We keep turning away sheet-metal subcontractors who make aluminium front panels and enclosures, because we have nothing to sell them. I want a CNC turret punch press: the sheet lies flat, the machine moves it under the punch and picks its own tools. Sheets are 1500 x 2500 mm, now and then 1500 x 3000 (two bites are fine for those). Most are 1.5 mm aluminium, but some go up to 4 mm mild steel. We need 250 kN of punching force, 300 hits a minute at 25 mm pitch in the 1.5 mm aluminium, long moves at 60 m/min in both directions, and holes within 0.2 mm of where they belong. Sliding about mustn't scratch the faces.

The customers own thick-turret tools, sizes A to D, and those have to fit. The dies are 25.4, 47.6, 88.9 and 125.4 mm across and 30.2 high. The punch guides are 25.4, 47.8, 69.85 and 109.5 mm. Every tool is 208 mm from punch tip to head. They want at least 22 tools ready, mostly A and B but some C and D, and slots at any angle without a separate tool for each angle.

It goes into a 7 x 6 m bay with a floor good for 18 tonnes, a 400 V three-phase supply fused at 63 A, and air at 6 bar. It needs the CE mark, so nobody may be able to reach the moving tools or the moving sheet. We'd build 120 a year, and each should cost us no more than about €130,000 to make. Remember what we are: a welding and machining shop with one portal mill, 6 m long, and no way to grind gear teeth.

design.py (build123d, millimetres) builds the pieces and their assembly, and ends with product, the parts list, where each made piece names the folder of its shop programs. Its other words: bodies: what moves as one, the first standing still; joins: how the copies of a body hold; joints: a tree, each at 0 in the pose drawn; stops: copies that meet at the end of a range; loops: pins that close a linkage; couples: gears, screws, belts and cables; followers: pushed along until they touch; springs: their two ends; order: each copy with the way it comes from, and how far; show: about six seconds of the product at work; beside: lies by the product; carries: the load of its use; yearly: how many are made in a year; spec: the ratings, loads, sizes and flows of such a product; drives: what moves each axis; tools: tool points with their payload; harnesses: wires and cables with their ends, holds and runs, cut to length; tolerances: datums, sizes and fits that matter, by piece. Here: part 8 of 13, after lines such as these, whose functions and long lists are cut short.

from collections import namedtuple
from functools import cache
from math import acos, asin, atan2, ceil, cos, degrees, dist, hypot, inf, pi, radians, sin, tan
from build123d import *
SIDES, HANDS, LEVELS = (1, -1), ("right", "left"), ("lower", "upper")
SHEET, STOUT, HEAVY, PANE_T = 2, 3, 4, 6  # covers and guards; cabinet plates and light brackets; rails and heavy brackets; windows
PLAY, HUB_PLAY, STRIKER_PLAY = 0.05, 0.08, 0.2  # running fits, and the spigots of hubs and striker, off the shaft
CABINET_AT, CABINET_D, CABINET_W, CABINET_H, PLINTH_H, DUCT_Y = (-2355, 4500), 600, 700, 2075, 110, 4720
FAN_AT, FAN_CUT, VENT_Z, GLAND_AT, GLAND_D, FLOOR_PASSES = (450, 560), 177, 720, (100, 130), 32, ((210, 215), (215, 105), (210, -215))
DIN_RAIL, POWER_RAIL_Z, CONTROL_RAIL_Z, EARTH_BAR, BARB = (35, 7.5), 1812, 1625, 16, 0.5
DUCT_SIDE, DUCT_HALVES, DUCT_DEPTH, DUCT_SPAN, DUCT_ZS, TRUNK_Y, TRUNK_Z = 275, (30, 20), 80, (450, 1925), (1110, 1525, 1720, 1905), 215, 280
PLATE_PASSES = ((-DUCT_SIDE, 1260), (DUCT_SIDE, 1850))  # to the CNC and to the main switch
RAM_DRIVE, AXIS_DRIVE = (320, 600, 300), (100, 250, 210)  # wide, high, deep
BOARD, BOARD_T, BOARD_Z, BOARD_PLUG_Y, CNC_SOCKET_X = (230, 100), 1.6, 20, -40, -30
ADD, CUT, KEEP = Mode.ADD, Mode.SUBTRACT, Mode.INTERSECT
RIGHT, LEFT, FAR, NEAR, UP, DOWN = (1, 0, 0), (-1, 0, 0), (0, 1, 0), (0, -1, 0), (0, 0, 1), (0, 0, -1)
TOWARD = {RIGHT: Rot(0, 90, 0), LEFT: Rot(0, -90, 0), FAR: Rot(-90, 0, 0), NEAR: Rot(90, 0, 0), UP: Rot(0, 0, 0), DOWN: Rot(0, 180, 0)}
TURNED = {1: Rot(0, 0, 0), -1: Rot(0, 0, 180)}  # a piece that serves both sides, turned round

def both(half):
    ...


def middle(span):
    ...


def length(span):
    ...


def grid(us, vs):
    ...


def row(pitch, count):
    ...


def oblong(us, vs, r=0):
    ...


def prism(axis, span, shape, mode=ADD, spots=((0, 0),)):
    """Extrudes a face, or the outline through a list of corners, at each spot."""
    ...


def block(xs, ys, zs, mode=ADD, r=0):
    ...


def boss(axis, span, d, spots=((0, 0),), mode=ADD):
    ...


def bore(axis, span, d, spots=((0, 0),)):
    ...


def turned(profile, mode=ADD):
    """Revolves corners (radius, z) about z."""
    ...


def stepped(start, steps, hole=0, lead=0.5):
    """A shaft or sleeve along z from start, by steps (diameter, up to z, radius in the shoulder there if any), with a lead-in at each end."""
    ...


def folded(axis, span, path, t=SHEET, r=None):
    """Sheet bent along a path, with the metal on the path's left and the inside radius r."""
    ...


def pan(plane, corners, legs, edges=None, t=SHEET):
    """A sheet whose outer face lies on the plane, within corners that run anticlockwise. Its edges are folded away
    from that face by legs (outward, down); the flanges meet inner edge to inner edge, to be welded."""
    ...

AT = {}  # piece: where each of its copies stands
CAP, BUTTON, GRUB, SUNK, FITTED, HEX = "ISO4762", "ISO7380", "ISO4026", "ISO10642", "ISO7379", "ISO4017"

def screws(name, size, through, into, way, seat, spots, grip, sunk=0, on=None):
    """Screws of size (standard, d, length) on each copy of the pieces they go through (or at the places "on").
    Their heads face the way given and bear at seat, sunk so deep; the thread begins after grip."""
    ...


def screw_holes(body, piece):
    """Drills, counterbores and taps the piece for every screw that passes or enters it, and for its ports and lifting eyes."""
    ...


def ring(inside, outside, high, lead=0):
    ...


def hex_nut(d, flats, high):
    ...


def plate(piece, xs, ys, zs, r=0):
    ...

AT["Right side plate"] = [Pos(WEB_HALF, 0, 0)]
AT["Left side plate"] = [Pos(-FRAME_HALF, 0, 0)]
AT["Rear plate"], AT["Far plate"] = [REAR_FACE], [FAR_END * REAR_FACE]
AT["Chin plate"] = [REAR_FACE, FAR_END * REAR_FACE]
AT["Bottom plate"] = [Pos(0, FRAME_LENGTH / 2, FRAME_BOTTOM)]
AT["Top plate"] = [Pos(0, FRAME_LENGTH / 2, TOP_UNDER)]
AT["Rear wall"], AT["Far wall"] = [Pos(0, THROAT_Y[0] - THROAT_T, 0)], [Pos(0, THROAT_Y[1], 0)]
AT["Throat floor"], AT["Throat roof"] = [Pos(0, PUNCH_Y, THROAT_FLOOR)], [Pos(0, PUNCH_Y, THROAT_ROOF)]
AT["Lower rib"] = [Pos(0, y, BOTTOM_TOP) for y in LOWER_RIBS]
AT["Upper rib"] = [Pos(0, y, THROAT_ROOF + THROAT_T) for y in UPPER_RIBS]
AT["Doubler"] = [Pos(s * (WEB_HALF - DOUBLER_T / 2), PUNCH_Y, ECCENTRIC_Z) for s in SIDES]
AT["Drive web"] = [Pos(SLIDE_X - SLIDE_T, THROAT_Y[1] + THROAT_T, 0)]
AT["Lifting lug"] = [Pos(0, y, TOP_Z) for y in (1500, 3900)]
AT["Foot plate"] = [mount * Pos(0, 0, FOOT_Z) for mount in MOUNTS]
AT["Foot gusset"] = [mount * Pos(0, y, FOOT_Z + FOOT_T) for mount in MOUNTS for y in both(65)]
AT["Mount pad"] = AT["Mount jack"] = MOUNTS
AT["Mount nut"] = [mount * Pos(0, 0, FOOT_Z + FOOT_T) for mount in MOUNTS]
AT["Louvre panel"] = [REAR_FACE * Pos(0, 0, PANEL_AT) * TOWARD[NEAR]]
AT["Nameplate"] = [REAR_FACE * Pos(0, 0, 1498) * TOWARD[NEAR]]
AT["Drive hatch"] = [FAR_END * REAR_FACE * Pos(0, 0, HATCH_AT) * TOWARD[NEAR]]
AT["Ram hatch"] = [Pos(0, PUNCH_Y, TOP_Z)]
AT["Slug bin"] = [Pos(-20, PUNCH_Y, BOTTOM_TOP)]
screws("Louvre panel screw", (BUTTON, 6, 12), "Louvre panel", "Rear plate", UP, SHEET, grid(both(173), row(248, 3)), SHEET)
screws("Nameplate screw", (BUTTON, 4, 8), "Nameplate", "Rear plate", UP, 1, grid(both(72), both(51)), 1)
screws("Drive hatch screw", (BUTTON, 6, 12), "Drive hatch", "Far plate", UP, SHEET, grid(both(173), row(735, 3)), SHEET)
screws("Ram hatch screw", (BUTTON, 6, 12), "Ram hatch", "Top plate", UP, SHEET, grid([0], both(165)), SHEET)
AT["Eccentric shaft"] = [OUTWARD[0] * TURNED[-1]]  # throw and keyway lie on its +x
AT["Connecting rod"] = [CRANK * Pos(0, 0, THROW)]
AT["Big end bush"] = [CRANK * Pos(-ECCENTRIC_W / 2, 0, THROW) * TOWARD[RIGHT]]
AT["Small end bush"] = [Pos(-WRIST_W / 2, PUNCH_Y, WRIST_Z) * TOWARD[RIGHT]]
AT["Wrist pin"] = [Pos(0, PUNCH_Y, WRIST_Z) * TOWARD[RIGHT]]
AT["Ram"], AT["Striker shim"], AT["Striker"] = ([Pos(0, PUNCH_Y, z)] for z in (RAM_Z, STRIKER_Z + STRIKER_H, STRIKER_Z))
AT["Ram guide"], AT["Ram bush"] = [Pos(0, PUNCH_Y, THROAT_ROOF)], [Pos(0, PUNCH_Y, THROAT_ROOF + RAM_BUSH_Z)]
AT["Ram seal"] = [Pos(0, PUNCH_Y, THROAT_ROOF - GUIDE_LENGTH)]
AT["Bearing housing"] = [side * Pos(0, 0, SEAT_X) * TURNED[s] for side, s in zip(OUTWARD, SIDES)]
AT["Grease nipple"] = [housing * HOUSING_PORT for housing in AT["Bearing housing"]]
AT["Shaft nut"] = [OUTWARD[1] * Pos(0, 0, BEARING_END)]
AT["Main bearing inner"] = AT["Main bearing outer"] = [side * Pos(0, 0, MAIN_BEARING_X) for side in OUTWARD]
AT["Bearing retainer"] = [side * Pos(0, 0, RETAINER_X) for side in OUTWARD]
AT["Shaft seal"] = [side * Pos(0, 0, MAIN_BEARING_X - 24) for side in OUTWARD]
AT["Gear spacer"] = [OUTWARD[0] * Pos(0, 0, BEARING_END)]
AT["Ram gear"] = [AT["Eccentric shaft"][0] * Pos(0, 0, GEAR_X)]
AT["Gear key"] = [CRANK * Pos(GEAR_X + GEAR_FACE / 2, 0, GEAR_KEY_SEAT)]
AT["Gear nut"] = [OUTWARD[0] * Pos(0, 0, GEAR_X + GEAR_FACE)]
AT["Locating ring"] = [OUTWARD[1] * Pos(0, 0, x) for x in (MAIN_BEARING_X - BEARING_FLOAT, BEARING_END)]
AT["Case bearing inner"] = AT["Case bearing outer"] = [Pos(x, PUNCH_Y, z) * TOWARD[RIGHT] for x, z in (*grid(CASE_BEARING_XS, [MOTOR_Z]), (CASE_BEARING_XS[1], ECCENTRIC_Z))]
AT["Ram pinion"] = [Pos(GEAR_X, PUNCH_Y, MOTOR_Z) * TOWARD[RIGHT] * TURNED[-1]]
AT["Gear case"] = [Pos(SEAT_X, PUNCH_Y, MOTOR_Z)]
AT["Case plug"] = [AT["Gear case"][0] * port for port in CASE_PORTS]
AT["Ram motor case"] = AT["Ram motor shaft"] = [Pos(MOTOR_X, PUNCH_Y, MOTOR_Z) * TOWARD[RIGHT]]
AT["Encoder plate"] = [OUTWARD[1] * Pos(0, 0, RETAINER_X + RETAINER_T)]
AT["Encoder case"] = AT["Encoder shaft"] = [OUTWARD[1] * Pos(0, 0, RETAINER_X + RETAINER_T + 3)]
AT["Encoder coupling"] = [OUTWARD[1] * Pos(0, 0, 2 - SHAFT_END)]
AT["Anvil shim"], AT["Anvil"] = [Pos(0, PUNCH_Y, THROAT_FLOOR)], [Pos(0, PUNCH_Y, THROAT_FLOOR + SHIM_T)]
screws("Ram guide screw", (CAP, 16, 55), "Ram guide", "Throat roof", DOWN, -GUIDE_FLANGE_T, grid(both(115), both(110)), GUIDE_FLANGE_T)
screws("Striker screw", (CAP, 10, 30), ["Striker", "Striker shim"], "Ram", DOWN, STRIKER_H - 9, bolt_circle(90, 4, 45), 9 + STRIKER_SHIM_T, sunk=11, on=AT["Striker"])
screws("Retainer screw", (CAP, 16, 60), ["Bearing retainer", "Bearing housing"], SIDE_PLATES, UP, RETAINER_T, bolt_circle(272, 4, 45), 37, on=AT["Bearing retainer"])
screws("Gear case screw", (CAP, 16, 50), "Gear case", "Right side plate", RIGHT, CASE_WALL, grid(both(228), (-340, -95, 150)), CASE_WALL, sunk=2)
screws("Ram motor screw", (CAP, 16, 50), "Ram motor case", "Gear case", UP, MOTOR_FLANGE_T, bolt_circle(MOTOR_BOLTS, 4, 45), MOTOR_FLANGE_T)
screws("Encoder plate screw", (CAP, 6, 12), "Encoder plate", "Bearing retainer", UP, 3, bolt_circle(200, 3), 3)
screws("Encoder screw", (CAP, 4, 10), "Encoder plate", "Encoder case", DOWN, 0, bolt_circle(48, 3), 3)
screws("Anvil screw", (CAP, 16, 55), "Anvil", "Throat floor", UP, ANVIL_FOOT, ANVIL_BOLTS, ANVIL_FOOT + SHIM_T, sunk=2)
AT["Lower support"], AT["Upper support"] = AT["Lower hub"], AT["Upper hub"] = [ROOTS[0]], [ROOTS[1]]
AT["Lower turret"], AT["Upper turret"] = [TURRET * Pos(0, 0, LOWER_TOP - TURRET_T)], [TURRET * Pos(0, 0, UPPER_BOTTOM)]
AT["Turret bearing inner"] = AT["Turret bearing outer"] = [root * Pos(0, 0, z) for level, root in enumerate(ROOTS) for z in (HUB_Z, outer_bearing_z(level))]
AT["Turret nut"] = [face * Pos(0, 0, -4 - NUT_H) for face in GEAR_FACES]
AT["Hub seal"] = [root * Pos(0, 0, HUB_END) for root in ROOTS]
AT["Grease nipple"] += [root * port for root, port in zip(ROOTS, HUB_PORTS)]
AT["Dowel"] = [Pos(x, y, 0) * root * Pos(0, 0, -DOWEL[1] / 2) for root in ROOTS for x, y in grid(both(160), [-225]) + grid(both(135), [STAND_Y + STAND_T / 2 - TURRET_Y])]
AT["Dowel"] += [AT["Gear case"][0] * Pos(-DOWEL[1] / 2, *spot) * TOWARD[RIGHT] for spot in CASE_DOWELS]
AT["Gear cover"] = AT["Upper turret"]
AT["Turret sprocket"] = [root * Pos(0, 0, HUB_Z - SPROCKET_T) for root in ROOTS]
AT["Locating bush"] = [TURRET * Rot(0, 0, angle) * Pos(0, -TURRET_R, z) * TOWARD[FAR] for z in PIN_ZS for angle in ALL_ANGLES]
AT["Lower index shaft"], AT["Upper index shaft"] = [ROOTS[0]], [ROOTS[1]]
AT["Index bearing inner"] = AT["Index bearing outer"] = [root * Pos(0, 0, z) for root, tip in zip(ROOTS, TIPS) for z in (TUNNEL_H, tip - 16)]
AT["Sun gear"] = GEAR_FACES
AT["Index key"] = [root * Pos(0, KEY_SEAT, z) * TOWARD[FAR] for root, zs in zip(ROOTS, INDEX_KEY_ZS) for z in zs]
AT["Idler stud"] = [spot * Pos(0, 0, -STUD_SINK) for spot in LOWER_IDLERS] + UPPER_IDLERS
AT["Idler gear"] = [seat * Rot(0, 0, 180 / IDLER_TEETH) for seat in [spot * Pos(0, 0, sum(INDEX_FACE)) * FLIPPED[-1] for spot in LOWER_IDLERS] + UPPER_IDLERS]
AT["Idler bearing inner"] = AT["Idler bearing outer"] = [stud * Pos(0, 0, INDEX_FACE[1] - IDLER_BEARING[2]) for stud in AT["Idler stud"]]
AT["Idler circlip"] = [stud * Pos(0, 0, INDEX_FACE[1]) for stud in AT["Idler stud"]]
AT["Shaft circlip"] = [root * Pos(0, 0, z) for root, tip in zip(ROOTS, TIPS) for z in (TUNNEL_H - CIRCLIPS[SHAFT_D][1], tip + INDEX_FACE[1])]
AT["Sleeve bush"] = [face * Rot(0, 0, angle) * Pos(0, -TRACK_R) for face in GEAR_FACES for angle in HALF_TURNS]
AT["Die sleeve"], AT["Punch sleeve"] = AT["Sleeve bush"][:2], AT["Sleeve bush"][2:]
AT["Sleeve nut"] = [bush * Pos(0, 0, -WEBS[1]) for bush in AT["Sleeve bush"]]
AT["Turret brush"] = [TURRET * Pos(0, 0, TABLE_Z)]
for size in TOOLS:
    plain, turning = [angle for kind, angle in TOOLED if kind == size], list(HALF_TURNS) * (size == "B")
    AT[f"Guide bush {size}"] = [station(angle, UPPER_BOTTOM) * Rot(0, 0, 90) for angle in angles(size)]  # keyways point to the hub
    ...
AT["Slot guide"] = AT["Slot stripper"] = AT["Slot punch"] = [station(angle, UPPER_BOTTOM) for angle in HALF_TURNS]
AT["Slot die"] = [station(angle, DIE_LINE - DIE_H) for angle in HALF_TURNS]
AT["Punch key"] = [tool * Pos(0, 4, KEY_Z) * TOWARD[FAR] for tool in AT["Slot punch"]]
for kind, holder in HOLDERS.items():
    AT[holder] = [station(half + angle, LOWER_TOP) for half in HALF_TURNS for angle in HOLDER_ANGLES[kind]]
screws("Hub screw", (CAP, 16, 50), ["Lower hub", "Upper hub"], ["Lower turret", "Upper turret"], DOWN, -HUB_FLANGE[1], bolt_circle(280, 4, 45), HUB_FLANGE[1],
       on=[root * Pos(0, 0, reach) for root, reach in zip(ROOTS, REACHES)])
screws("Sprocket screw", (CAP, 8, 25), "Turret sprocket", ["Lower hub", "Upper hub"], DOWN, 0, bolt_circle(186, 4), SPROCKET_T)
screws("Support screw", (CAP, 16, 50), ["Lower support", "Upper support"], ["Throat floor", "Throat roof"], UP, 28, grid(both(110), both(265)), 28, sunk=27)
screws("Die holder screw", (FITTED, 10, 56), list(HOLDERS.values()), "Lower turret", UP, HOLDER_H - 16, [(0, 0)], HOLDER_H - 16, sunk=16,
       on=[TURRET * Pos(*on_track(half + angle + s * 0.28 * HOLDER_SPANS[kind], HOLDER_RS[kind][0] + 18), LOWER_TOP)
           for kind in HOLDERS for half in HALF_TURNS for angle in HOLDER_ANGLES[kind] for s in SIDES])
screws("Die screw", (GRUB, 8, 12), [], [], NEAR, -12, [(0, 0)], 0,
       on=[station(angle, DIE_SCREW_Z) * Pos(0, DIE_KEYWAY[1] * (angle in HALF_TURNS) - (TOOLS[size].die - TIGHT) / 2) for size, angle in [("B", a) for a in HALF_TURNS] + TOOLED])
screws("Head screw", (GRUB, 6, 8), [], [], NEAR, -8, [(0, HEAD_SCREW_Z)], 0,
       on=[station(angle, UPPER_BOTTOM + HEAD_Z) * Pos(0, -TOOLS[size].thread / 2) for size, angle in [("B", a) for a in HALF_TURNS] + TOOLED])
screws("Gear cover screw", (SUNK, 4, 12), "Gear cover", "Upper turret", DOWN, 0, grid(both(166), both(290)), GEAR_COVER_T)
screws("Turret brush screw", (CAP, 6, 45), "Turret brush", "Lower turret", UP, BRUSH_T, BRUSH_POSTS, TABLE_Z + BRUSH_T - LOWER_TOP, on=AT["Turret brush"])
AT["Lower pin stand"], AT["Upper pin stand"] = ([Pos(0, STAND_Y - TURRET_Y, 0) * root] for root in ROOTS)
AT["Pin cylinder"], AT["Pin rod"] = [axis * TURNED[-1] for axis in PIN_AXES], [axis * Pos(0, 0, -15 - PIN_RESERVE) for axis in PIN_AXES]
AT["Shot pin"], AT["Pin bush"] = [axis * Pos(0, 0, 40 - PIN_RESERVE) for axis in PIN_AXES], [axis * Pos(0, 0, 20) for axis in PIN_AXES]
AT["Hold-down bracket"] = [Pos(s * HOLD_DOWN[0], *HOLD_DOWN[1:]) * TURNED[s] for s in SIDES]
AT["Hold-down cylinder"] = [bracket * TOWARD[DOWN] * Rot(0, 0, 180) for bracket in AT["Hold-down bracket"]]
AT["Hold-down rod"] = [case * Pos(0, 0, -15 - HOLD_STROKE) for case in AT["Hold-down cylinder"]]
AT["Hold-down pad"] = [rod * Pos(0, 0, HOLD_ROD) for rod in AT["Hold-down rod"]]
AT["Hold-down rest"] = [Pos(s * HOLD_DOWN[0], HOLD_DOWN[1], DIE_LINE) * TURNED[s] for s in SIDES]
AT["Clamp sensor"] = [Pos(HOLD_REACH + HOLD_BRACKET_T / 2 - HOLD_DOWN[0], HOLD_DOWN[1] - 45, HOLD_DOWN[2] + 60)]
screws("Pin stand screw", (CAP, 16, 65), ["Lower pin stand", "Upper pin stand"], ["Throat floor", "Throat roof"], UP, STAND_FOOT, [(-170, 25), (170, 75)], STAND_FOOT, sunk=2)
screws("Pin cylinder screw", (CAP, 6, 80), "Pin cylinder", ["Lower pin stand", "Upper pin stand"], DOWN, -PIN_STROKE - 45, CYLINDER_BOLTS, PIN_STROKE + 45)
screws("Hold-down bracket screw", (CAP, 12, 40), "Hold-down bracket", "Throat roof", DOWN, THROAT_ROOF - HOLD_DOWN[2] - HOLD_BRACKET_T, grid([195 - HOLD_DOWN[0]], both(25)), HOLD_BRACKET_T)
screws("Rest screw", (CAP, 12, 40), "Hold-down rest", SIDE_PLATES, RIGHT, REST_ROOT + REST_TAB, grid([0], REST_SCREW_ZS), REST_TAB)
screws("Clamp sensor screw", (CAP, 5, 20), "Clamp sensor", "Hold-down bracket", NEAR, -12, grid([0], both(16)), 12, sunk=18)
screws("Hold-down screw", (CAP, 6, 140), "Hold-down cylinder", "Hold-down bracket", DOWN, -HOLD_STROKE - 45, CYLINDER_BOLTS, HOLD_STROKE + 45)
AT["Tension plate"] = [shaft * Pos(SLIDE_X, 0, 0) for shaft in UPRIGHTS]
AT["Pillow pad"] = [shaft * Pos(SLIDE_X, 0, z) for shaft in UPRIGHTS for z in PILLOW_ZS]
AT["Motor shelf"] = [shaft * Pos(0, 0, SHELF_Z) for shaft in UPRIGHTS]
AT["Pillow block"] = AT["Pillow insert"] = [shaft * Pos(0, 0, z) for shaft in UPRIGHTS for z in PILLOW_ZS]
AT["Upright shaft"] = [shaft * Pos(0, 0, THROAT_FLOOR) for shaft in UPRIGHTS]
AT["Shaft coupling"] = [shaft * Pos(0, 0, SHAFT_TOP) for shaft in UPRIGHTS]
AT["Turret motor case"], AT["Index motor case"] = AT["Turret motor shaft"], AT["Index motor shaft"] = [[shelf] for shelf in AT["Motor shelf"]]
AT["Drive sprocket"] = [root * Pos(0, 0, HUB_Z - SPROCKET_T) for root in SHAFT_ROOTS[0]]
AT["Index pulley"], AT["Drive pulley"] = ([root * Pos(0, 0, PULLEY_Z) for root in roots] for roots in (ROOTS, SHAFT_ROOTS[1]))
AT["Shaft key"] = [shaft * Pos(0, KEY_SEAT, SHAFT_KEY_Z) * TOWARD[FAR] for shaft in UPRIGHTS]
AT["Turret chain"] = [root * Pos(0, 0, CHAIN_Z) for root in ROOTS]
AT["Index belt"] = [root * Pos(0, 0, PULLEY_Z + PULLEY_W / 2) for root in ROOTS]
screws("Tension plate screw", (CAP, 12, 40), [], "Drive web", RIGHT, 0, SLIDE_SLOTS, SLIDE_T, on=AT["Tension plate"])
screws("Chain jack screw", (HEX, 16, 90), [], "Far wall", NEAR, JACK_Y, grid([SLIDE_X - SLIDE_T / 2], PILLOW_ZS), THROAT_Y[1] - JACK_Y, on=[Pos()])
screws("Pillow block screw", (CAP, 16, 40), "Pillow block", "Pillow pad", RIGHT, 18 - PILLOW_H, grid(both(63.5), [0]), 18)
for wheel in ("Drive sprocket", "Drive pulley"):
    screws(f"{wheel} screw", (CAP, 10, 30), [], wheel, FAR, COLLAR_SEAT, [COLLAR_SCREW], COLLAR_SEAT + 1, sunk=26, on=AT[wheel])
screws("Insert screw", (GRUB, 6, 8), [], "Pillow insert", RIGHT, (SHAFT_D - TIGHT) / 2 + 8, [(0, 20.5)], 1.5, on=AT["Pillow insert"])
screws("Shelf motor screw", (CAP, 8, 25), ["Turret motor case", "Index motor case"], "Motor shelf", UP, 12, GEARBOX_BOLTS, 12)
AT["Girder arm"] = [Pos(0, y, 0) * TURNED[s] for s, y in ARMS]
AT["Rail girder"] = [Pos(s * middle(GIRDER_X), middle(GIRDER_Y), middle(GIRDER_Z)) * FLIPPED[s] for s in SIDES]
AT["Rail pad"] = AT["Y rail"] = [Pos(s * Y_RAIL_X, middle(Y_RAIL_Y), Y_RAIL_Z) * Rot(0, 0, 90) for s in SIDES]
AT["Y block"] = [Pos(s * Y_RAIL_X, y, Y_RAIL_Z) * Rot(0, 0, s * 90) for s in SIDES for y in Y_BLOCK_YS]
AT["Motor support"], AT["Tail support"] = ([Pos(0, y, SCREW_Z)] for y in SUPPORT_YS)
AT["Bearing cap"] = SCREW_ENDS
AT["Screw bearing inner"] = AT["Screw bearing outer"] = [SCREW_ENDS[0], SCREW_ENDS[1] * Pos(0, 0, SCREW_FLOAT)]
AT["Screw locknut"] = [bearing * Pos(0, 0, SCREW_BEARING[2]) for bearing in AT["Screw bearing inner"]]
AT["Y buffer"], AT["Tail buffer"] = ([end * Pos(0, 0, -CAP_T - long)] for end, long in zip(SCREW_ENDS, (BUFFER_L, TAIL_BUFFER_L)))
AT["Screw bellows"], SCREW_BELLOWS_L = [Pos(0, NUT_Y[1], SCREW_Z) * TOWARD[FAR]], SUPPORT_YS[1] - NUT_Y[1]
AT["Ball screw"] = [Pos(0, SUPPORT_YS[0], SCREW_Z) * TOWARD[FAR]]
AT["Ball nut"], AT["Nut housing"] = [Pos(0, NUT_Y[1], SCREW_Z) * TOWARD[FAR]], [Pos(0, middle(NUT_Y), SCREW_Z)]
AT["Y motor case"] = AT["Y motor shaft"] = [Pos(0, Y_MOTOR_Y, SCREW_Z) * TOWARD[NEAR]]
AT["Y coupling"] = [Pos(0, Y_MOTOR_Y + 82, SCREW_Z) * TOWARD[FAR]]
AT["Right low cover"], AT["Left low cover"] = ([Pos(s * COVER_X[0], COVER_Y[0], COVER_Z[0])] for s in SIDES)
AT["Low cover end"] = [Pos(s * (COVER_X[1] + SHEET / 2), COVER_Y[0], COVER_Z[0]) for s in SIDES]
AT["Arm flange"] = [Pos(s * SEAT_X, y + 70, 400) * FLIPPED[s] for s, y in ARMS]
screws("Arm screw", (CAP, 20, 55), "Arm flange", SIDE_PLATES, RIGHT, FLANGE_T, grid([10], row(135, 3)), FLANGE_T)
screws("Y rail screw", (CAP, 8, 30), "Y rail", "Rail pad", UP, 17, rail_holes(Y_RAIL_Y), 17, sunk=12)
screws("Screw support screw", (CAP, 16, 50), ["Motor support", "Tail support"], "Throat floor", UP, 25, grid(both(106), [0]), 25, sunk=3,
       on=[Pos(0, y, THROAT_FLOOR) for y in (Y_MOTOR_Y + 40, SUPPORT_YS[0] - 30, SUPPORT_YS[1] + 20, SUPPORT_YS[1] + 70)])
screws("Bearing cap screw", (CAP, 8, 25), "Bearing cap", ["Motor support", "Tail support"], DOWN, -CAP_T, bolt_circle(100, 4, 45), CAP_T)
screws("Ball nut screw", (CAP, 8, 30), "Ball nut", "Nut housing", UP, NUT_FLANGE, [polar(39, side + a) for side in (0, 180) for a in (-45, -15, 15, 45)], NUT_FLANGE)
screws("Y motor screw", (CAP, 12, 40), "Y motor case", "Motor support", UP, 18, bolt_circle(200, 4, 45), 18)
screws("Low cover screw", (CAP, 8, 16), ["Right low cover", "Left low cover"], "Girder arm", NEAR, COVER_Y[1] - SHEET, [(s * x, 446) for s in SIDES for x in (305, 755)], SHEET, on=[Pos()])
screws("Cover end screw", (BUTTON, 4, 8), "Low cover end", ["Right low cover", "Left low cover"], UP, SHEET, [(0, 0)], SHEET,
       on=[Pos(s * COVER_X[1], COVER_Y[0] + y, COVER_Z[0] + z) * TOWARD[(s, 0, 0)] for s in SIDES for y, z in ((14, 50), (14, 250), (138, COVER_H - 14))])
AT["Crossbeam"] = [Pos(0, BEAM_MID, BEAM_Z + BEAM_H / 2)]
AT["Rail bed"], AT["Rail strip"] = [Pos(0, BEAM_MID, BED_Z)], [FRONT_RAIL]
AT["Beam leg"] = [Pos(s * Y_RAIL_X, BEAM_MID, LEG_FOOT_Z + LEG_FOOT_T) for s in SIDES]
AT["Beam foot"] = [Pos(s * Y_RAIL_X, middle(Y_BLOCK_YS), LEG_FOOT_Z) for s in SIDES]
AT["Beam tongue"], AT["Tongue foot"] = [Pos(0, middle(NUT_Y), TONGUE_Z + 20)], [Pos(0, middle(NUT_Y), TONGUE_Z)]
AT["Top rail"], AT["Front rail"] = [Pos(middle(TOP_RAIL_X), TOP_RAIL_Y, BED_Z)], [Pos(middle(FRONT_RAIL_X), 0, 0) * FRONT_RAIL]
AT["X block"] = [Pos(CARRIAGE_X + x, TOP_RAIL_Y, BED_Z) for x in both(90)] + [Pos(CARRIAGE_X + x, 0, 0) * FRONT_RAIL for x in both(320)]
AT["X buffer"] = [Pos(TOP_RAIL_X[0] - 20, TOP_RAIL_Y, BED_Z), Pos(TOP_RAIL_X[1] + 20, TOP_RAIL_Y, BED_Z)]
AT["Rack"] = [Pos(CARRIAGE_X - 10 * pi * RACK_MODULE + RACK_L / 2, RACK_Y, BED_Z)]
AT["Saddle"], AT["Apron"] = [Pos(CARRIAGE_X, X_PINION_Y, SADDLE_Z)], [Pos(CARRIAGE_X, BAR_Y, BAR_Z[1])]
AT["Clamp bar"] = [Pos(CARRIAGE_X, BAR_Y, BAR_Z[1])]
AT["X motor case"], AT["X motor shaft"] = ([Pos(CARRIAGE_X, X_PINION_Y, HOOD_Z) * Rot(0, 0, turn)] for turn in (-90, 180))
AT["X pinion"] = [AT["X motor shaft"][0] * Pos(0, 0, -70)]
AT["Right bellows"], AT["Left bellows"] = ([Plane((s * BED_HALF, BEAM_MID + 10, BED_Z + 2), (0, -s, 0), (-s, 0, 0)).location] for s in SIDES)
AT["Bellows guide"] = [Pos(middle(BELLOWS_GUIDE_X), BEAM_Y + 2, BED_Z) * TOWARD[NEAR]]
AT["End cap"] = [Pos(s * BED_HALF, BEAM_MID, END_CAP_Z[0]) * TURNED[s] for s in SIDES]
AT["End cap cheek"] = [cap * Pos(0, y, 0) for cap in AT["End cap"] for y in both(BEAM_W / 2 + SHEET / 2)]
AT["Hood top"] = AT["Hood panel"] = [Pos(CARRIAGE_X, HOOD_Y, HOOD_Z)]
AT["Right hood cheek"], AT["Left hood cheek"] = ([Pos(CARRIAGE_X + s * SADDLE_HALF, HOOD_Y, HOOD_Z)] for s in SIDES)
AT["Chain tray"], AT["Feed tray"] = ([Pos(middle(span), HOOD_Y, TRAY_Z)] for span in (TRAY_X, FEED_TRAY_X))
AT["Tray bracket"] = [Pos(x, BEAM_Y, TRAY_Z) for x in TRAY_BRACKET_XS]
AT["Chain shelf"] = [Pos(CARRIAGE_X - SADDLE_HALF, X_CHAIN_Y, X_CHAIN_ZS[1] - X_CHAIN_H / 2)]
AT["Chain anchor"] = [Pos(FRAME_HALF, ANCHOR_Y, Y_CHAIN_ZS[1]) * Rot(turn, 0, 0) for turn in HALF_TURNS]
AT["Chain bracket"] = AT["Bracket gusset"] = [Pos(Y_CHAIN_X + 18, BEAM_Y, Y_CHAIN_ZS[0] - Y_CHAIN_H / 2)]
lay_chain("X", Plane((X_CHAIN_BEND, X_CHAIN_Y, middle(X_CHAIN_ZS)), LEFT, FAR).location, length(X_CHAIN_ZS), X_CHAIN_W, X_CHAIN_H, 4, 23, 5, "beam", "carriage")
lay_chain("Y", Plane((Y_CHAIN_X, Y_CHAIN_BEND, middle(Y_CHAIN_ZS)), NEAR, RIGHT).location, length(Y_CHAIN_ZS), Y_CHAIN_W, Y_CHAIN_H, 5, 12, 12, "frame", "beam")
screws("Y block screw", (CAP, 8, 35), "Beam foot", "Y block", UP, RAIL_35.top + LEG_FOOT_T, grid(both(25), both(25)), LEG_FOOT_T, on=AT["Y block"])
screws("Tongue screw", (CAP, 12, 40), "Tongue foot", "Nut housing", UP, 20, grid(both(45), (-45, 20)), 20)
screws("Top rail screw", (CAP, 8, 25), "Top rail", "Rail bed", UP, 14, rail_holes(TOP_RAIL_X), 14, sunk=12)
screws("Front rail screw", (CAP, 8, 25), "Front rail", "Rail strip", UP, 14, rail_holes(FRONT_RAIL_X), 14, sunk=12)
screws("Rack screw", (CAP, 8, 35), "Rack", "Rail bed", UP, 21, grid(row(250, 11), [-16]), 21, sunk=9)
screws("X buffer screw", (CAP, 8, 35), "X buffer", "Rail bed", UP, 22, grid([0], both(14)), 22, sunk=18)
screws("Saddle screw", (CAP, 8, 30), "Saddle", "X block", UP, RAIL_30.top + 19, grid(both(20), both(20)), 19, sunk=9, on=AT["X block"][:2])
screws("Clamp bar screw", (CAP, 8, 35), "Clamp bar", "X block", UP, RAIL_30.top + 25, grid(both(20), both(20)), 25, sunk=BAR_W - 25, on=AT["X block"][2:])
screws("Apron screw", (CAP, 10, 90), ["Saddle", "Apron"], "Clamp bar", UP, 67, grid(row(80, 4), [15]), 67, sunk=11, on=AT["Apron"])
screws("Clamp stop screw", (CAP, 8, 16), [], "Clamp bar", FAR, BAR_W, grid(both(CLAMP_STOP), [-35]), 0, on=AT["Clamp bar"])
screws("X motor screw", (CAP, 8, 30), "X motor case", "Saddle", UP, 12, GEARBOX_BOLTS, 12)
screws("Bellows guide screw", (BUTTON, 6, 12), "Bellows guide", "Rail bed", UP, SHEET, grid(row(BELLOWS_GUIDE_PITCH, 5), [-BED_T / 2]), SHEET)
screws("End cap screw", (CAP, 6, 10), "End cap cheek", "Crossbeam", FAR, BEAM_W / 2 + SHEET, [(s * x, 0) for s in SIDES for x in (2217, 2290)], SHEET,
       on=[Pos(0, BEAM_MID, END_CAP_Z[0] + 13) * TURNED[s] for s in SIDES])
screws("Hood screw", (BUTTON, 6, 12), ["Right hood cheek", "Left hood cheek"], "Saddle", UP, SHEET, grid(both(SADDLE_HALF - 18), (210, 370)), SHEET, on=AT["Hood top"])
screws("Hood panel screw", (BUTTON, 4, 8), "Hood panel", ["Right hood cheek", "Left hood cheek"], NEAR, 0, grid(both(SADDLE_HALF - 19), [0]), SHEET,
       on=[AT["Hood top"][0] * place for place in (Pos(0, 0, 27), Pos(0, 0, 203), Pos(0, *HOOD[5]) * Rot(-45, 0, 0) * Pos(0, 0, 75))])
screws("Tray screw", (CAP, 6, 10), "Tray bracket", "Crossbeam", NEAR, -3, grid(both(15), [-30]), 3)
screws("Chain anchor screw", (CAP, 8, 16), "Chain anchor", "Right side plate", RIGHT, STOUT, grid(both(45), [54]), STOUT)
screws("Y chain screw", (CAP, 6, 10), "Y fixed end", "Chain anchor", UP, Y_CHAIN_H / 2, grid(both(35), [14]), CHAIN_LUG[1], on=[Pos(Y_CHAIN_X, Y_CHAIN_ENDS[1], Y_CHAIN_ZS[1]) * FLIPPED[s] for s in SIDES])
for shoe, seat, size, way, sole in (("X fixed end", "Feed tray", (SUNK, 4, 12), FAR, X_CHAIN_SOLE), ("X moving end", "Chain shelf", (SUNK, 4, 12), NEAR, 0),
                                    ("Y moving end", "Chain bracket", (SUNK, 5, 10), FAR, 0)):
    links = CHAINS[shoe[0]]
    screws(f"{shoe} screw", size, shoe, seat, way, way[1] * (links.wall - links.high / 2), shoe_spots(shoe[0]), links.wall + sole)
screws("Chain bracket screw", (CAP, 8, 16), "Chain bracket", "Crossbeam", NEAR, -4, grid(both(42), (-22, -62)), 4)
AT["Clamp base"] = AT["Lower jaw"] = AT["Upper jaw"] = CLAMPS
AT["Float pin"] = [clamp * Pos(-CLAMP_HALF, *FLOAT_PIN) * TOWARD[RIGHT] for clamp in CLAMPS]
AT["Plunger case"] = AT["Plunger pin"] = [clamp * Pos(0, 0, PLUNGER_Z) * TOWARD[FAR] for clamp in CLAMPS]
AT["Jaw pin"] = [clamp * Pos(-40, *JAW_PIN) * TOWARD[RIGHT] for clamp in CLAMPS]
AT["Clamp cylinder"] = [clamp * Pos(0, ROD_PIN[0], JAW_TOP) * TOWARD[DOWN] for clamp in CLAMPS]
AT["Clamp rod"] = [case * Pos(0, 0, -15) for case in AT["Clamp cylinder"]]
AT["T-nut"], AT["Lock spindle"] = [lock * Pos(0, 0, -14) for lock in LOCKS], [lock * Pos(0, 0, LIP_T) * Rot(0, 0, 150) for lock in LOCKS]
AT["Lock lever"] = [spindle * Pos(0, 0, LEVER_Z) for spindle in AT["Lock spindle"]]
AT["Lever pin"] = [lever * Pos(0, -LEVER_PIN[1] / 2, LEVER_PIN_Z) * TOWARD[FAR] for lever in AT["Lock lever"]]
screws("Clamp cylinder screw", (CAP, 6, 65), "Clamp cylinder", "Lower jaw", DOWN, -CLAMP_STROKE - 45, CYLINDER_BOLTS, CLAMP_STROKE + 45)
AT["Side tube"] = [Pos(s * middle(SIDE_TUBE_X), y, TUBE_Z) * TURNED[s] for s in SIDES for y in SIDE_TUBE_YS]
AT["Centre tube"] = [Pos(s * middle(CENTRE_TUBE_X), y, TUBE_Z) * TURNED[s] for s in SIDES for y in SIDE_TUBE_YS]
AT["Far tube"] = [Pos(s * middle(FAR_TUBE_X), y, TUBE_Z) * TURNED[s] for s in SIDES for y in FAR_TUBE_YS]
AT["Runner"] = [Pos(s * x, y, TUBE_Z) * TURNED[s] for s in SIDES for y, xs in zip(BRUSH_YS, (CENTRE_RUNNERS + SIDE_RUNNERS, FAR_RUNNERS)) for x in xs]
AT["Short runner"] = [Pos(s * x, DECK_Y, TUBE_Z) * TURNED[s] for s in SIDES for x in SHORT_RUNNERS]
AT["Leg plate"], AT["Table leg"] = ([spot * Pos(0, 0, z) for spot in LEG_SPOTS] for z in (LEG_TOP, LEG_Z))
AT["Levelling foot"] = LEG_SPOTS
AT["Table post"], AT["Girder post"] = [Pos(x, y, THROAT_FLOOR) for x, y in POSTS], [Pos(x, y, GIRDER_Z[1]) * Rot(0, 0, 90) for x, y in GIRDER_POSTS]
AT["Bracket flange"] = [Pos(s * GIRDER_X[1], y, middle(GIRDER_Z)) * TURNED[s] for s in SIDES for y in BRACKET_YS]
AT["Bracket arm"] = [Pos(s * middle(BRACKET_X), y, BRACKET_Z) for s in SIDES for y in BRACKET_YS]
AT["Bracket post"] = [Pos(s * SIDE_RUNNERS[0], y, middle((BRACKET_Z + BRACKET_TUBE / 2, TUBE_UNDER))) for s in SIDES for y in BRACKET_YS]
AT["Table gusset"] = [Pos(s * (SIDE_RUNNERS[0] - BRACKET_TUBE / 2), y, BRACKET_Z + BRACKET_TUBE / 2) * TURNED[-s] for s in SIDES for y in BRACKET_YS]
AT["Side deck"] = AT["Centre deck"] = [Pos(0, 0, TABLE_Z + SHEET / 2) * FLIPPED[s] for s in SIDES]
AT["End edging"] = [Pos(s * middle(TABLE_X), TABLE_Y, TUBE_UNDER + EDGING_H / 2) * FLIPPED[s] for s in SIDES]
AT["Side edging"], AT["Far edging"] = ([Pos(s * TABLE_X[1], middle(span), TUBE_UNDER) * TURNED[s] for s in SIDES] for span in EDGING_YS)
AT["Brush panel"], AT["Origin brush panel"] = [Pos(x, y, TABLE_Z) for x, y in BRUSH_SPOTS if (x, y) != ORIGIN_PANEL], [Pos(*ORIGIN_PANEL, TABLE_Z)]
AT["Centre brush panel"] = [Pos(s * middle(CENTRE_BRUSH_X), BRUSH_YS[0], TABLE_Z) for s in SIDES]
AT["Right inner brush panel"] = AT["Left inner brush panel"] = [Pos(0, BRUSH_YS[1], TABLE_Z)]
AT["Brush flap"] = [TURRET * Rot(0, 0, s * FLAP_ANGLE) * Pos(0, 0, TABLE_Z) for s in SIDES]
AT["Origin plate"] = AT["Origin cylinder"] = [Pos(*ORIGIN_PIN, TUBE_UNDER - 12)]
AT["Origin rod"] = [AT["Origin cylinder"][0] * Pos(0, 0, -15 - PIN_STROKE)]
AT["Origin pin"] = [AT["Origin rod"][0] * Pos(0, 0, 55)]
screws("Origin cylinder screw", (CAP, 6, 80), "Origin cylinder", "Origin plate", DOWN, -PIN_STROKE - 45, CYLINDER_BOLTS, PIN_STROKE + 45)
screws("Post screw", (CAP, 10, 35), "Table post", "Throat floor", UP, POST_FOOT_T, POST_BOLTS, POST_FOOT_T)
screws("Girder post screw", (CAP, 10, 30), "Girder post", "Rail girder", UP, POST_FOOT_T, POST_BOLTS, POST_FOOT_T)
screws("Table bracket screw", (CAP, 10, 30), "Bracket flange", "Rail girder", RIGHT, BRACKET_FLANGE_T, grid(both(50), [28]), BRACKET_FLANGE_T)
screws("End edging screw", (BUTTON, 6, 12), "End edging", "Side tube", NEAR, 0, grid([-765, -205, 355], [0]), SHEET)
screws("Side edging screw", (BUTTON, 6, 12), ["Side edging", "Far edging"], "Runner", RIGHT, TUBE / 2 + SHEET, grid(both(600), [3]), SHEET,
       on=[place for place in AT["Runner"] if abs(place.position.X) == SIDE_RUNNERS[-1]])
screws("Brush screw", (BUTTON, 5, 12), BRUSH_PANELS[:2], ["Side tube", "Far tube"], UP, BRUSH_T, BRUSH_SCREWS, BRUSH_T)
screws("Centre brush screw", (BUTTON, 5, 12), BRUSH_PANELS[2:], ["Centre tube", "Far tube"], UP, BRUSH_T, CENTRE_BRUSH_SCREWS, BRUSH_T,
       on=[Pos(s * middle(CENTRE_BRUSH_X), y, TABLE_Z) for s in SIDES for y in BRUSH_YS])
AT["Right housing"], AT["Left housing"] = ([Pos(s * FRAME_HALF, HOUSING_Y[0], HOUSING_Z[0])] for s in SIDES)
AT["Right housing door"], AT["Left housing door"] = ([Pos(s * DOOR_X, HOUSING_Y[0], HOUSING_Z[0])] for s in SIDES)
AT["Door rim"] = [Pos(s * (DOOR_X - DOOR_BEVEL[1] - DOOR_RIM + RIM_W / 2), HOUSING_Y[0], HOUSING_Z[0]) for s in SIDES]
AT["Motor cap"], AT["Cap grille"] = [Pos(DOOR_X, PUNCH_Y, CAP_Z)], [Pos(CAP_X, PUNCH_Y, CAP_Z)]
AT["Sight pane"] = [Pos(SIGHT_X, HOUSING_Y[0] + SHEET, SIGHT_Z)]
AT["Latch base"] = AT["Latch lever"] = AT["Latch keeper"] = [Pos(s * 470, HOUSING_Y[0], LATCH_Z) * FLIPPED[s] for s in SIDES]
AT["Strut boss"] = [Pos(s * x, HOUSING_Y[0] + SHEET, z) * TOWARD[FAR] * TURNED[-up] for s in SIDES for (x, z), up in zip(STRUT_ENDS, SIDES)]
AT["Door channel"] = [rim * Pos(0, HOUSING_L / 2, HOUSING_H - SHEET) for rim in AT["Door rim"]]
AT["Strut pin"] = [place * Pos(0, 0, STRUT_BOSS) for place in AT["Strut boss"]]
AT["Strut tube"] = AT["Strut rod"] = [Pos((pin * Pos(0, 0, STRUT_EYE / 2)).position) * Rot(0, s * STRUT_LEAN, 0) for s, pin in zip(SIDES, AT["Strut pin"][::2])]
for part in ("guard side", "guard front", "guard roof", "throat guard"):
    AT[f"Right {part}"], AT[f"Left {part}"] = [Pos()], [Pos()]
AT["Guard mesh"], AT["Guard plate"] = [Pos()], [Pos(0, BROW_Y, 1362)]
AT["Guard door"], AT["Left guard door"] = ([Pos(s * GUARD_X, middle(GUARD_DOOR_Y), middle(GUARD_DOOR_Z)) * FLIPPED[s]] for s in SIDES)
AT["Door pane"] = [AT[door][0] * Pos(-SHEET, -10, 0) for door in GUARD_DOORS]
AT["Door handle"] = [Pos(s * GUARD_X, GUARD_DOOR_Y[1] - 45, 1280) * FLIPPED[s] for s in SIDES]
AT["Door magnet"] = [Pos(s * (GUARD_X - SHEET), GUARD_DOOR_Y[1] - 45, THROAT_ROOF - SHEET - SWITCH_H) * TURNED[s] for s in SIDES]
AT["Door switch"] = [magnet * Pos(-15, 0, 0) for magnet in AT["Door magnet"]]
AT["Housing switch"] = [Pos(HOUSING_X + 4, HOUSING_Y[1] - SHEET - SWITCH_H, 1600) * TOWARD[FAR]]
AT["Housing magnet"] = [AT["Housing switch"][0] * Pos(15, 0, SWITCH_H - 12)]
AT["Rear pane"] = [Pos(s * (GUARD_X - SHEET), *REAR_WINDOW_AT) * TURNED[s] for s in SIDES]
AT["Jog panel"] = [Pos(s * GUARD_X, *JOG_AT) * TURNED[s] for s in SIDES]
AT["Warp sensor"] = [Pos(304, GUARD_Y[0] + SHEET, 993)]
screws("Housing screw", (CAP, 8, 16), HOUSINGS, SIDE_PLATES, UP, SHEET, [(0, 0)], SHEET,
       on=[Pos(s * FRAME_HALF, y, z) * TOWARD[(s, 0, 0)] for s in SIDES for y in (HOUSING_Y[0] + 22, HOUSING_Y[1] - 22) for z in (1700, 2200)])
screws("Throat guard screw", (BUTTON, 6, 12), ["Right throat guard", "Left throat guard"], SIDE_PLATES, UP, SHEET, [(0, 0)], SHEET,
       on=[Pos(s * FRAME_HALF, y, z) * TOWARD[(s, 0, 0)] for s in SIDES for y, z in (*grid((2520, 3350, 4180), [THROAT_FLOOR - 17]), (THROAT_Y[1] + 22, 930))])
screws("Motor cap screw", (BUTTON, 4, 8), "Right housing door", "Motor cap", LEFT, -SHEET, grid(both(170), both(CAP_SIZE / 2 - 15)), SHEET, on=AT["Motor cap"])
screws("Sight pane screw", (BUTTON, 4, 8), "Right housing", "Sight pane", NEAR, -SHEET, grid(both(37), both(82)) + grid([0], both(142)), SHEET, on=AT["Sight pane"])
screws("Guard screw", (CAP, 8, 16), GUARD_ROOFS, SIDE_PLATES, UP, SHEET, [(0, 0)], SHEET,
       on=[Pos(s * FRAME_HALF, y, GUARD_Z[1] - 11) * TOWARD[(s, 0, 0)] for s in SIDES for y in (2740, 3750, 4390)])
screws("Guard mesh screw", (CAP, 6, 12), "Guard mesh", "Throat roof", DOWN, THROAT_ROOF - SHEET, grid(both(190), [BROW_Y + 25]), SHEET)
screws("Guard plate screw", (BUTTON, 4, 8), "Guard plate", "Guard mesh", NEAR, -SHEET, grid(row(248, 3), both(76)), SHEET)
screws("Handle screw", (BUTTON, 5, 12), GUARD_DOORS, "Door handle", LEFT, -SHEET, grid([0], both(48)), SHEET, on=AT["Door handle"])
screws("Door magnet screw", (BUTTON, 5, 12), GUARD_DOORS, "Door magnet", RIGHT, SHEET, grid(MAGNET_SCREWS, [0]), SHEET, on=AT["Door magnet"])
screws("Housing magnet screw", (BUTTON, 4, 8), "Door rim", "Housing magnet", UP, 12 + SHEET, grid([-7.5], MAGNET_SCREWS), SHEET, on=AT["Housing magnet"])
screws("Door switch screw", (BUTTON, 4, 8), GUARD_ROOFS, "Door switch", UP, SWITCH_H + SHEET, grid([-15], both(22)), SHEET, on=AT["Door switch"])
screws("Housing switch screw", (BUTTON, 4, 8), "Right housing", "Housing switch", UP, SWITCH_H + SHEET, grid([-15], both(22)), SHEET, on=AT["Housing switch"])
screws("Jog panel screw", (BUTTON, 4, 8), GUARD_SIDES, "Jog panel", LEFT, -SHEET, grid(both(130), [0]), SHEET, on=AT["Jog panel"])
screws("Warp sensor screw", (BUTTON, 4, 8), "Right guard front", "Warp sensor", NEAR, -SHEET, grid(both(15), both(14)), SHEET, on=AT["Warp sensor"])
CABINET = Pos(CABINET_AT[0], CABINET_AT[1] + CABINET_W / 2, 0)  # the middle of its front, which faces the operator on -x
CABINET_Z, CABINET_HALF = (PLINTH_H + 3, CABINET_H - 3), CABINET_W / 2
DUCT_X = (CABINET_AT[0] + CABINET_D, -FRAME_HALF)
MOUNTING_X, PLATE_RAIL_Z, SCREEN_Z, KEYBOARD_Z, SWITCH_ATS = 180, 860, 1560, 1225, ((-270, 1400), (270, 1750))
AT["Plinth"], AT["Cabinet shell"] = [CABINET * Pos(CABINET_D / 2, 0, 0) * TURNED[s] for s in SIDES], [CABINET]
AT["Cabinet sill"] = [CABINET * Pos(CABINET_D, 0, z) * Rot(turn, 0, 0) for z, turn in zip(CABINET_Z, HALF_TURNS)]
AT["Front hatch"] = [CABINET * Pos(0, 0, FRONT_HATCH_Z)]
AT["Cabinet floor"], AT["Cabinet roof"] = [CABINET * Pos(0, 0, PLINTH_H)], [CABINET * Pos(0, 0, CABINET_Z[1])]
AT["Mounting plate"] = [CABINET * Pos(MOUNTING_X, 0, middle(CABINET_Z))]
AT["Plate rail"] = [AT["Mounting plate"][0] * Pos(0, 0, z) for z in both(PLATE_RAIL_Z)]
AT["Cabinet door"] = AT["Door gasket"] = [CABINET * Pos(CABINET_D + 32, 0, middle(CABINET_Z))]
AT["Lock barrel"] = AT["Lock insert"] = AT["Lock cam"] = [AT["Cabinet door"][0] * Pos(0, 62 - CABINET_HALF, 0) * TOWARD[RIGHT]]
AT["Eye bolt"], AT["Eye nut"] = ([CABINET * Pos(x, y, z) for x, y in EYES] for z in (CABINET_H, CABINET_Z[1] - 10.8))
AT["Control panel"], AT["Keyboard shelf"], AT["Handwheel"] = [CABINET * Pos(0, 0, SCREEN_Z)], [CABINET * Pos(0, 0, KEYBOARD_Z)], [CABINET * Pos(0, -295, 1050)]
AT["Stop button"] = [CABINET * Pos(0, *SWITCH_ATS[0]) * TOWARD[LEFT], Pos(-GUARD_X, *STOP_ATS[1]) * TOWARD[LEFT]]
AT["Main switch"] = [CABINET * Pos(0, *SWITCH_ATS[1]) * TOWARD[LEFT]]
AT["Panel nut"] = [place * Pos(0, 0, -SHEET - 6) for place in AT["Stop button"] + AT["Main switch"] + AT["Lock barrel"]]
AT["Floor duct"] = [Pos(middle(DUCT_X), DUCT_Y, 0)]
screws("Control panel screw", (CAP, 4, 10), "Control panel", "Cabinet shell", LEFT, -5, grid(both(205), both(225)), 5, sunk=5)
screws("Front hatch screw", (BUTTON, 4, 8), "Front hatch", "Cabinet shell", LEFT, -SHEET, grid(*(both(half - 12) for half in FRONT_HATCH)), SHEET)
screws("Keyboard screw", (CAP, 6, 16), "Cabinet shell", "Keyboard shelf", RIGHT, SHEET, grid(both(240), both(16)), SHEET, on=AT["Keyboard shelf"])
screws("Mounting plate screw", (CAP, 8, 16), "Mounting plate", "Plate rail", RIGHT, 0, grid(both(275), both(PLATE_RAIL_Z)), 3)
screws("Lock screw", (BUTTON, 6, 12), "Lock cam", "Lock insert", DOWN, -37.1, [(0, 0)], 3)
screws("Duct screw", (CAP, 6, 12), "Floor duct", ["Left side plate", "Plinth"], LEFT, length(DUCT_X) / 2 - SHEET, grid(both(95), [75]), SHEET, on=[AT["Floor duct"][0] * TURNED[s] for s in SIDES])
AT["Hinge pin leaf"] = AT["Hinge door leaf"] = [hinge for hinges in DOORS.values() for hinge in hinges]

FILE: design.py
def make_mounting_plate():
    with BuildPart() as body:
        block((-STOUT, 0), both(CABINET_HALF - 45), both(PLATE_RAIL_Z + 30))
        prism("x", (-STOUT, 0), oblong(both(20), both(50), 20), CUT, [(y, z - middle(CABINET_Z)) for y, z in PLATE_PASSES])
        screw_holes(body, "Mounting plate")
        tie_slots("Mounting plate")
    return body.part


def make_plate_rail():
    with BuildPart() as body:
        folded("y", both(CABINET_HALF - SHEET), [(-33, -25), (-3, -25), (-3, 25), (-33, 25)], HEAVY)
        screw_holes(body, "Plate rail")
    return body.part


def make_cabinet_door():
    with BuildPart() as door:
        pan(Plane.YZ, [p[:2] for p in oblong(both(CABINET_HALF), (60 - length(CABINET_Z) / 2, length(CABINET_Z) / 2))], [(0, 30)])
        bore("x", (-SHEET, 0), 22.3, [(62 - CABINET_HALF, 0)])
        prism("x", (-SHEET, 0), oblong(both(50), both(2.5), 2.5), CUT, grid(row(120, 3), [VENT_Z + z for z in row(14, 10)]))  # cooling air
    return door.part


def make_lock_barrel():
    with BuildPart() as barrel:
        stepped(-34, [(22, 0), (28, 17)], 12)
        bore("z", (4, 17), 21)
    return barrel.part


def make_lock_insert():
    with BuildPart() as insert:
        stepped(-34.1, [(12 - PLAY, 4), (20, 8)])
        boss("z", (8, 16), 5)  # for a double-bit key
        block(both(1), both(6.5), (8, 14))
        screw_holes(insert, "Lock insert")
    return insert.part


def make_lock_cam():
    """Its wings ride up behind the shell's return, and draw the door onto its gasket."""
    with BuildPart() as cam:
        folded("y", (-42, 9), [(16, -38.1), (7, -34.1), (-7, -34.1), (-16, -38.1)], STOUT)
        screw_holes(cam, "Lock cam")
    return cam.part


def make_eye_bolt():
    with BuildPart() as bolt:
        stepped(-20, [(12, 0), (30, 8)])
        with Locations(Pos(0, 0, 28) * TOWARD[FAR]):
            Torus(21, 6)
    return bolt.part


def make_eye_nut():
    return hex_nut(12, 18, 10.8)


def make_control_panel():
    with BuildPart() as panel:
        block((-10, 0), both(215), both(235))
        screw_holes(panel, "Control panel")
        block((0, 80), both(190), both(210))
        block((-10, -8), both(170), (-60, 200), CUT)  # screen
        prism("x", (-13, -10), oblong(both(13), both(13)), ADD, grid(row(38, 9), (-175, -137, -99)))
    return panel.part


def make_keyboard_shelf():
    with BuildPart() as shelf:
        prism("y", both(290), [(0, -32), (0, 32), (-215, 28, 5), (-215, 8, 5)])
        screw_holes(shelf, "Keyboard shelf")
        block((-170, -30), both(220), (25, 42), r=8)
    return shelf.part


def make_handwheel():
    with BuildPart() as pendant:
        prism("x", (-32, 0), oblong(both(42), both(120), 20))
        boss("x", (-46, -32), 60, [(0, -55)])
    return pendant.part


def make_stop_button():
    with BuildPart() as button:
        turned([(0, -40), (11, -40), (11, 0), (15, 0), (15, 14), (20, 16), (20, 30, 8), (0, 30)])
    return button.part


def make_main_switch():
    with BuildPart() as switch:
        boss("z", (-60, 0), 22)
        block(both(33), both(33), (0, 12), r=6)
        block(both(28), both(6), (12, 36), r=4)
    return switch.part


def make_panel_nut():
    return ring(22, 30, 6)


def make_floor_duct():
    half = length(DUCT_X) / 2
    with BuildPart() as duct:
        folded("x", both(half - 5), [(75, 0), (75, 160), (-75, 160), (-75, 0)])
        for end, side in grid(SIDES, SIDES):
            tab = [(end * (half - 15), side * (75 - SHEET)), (end * half, side * (75 - SHEET)), (end * half, side * 110)]
            folded("z", (50, 100), tab[::end * side])
        screw_holes(duct, "Floor duct")
    return duct.part


# ---------------------------------------------------------------- Cabinet equipment
# Power runs in the duct on +y, signals in the one on -y.
def on_plate(off, y, z):
    """A point so far off the mounting plate's face, and so far from its middle line."""
    return (CABINET_AT[0] + MOUNTING_X + off, CABINET_AT[1] + CABINET_HALF + y, z)


RAIL_UNITS = {  # wide, high, deep; rail; places along it
    "Main breaker": ((54, 84, 76), POWER_RAIL_Z, [213]), "Contactor": ((54, 90, 120), POWER_RAIL_Z, [156, 99]), "Axis breaker": ((54, 84, 76), POWER_RAIL_Z, [42]),
    "Power terminals": ((130, 60, 76), POWER_RAIL_Z, [-53]), "Control breaker": ((54, 84, 76), POWER_RAIL_Z, [-148]), "Power supply": ((60, 100, 125), POWER_RAIL_Z, [-208]),
    "Control terminals": ((130, 60, 76), CONTROL_RAIL_Z, [85]), "Safety relay": ((45, 100, 115), CONTROL_RAIL_Z, [200])}
CARRIER = Plane(on_plate(0, -120, CONTROL_RAIL_Z), FAR, RIGHT).location
for unit, (_, z, ys) in RAIL_UNITS.items():
    AT[unit] = [Pos(on_plate(0, y, z)) for y in ys]
AT["DIN rail"], AT["Wiring duct"] = [Pos(on_plate(0, 0, z)) for z in (POWER_RAIL_Z, CONTROL_RAIL_Z)], [Pos(on_plate(0, 0, 0))]
AT["Board carrier"], AT["Interface board"] = [CARRIER * TURNED[s] for s in SIDES], [CARRIER * Pos(0, 0, BOARD_Z)]
AT["Ram drive"], AT["Axis drive"] = [Pos(on_plate(0, 70, 730))], [Pos(on_plate(0, y, 1320)) for y in row(115, 4)]
AT["Earth bar"], AT["Switch block"] = [Pos(on_plate(0, -30, 345))], AT["Main switch"]
AT["Filter fan"] = [CABINET * Pos(FAN_AT[0], CABINET_HALF, FAN_AT[1]) * TOWARD[FAR]]
AT["Outlet filter"] = [AT["Cabinet door"][0] * Pos(-SHEET, 0, VENT_Z)]
AT["Supply gland"], AT["Gland nut"] = ([CABINET * Pos(*GLAND_AT, z)] for z in (CABINET_Z[0], PLINTH_H - 6))
AT["Foot switch"] = [Pos(-2560, 1250, 0)]  # at the loading edge
screws("Ram drive screw", (CAP, 6, 12), "Ram drive", "Mounting plate", RIGHT, 4, grid(both(120), both(315)), 4)
screws("Axis drive screw", (CAP, 5, 10), "Axis drive", "Mounting plate", RIGHT, 4, grid([0], both(140)), 4)
screws("DIN rail screw", (BUTTON, 5, 12), "DIN rail", "Mounting plate", RIGHT, 1, grid(both(170), [0]), 1)
screws("Earth bar screw", (CAP, 6, 20), "Earth bar", "Mounting plate", RIGHT, EARTH_BAR, grid(both(90), [0]), EARTH_BAR)


def drive_unit(piece, wide, high, deep):
    with BuildPart() as unit:
        block((0, 4), both(wide / 2), both(high / 2 + 25))
        screw_holes(unit, piece)
        block((0, deep), both(wide / 2), both(high / 2))
        block((deep - 2, deep), both(30), (high / 2 - 50, high / 2 - 25), CUT)  # display
        prism("x", (deep - 5, deep), oblong(both(wide / 2 - 15), both(2.5)), CUT, grid([0], [z - high / 4 for z in row(12, high // 36)]))  # cooling air
    return unit.part


def make_ram_drive():
    return drive_unit("Ram drive", *RAM_DRIVE)


def make_axis_drive():
    return drive_unit("Axis drive", *AXIS_DRIVE)


def make_din_rail():
    wide, high = DIN_RAIL
    with BuildPart() as body:
        folded("y", both(DUCT_SIDE - 35), [(high - 1, wide / 2), (high - 1, 13.5), (0, 13.5), (0, -13.5), (high - 1, -13.5), (high - 1, -wide / 2)], 1, 0.8)
        screw_holes(body, "DIN rail")
    return body.part


def rail_clip():
    """The groove by which a unit snaps onto the rail, as (off the plate, across the rail)."""
    wide, high = DIN_RAIL
    side = [(0, wide / 2 + 1.5), (high - 1.5, wide / 2 - BARB), (high - 1, wide / 2 - BARB), (high - 1, wide / 2), (high, wide / 2)]
    return side + [(u, -v) for u, v in side[::-1]]


def rail_unit(piece, poles, lever=False):
    """A housing with a nose between its two rows of terminal screws."""
    wide, high, deep = RAIL_UNITS[piece][0]
    shoulder, pitch = 0.75 * deep, wide / poles
    with BuildPart() as unit:
        block((2, shoulder), both(wide / 2), both(high / 2))
        block((2, deep), both(wide / 2), both(high / 4))
        prism("y", both(wide), rail_clip(), CUT)
        bore("x", (shoulder - 5, shoulder), min(0.6 * pitch, 7), grid(row(pitch, poles), both(3 * high / 8)))
        if lever:
            block((deep, deep + 10), both(wide / 2 - 4), (0, 8))
    return unit.part


def make_main_breaker():
    return rail_unit("Main breaker", 3, lever=True)


def make_axis_breaker():
    return rail_unit("Axis breaker", 3, lever=True)


def make_control_breaker():
    return rail_unit("Control breaker", 3, lever=True)


def make_contactor():
    return rail_unit("Contactor", 3)


def make_power_supply():
    return rail_unit("Power supply", 6)


def make_safety_relay():
    return rail_unit("Safety relay", 8)


def make_power_terminals():
    return rail_unit("Power terminals", 20)


def make_control_terminals():
    return rail_unit("Control terminals", 25)


def make_wiring_duct():
    """Two upright lengths with four between them; drawn without their lids."""
    (side, high), wall = DUCT_HALVES, 2
    inner = DUCT_SIDE - side
    with BuildPart() as duct:
        prism("x", (0, DUCT_DEPTH), oblong(both(side), DUCT_SPAN), ADD, grid(both(DUCT_SIDE), [0]))
        prism("y", both(CABINET_HALF), oblong((12, DUCT_DEPTH), both(4)), CUT, grid([0], range(DUCT_SPAN[0] + 25, DUCT_SPAN[1], 25)))
        prism("x", (0, DUCT_DEPTH), oblong(both(inner), both(high)), ADD, grid([0], DUCT_ZS))
        prism("z", DUCT_SPAN, oblong((12, DUCT_DEPTH), both(4)), CUT, grid([0], row(25, 19)))
        prism("x", (12, DUCT_DEPTH), oblong(both(16.5), both(2 * wall)), CUT, sorted({(25 * (y // 25) + 12.5, z) for y, z in DUCT_GAPS}))
        prism("x", (wall, DUCT_DEPTH), oblong(both(side - wall), DUCT_SPAN), CUT, grid(both(DUCT_SIDE), [0]))
        prism("x", (wall, DUCT_DEPTH), oblong(both(DUCT_SIDE), both(high - wall)), CUT, grid([0], DUCT_ZS))
        prism("x", (0, wall), oblong(both(17), both(47), 17), CUT, PLATE_PASSES)  # lines the plate's openings
    return duct.part


def make_interface_board():
    with BuildPart() as board:
        block(both(BOARD[0] / 2), both(BOARD[1] / 2), (0, BOARD_T))
    return board.part


def make_board_carrier():
    """One of two shells that slide over the board's ends."""
    long, half = BOARD[0] / 2, BOARD[1] / 2
    with BuildPart() as shell:
        block((0, long + 3), both(half + 4), (2, BOARD_Z + 6))
        prism("x", (0, long + 3), [(v, u) for u, v in rail_clip()], CUT)
        block((0, long - 1.5), both(half - 1.5), (BOARD_Z - 10, BOARD_Z + 6), CUT)
        block((0, long + 0.1), both(half + 0.1), (BOARD_Z, BOARD_Z + BOARD_T + 0.1), CUT)
    return shell.part


def make_earth_bar():
    with BuildPart() as bar:
        block((0, EARTH_BAR), both(100), both(EARTH_BAR / 2))
        screw_holes(bar, "Earth bar")
        boss("x", (EARTH_BAR, EARTH_BAR + 5), 9, grid(row(20, 7), [0]))  # terminal screws
    return bar.part


def make_switch_block():
    with BuildPart() as contacts:
        block(both(40), both(35), (-85, -30), r=4)
        bore("z", (-61, -30), 22)
    return contacts.part


def make_filter_fan():
    with BuildPart() as fan:
        block(both(102), both(102), (0, 6), r=6)
        block(both(FAN_CUT / 2 - 0.2), both(FAN_CUT / 2 - 0.2), (-25, 0), r=3)
        boss("z", (-85, -25), 160)
        prism("y", both(15), [(s * (FAN_CUT / 2 + x), z) for s in SIDES for x, z in [(-1, -SHEET - 6), (BARB, -SHEET)][::s]])  # catches
        bore("z", (-85, -30), 150)
        boss("z", (-80, -30), 55)
        prism("z", (1, 6), oblong(both(85), both(4)), CUT, grid([0], row(14, 12)))
    return fan.part


def make_outlet_filter():
    return plate("Outlet filter", (-12, 0), both(190), both(85))
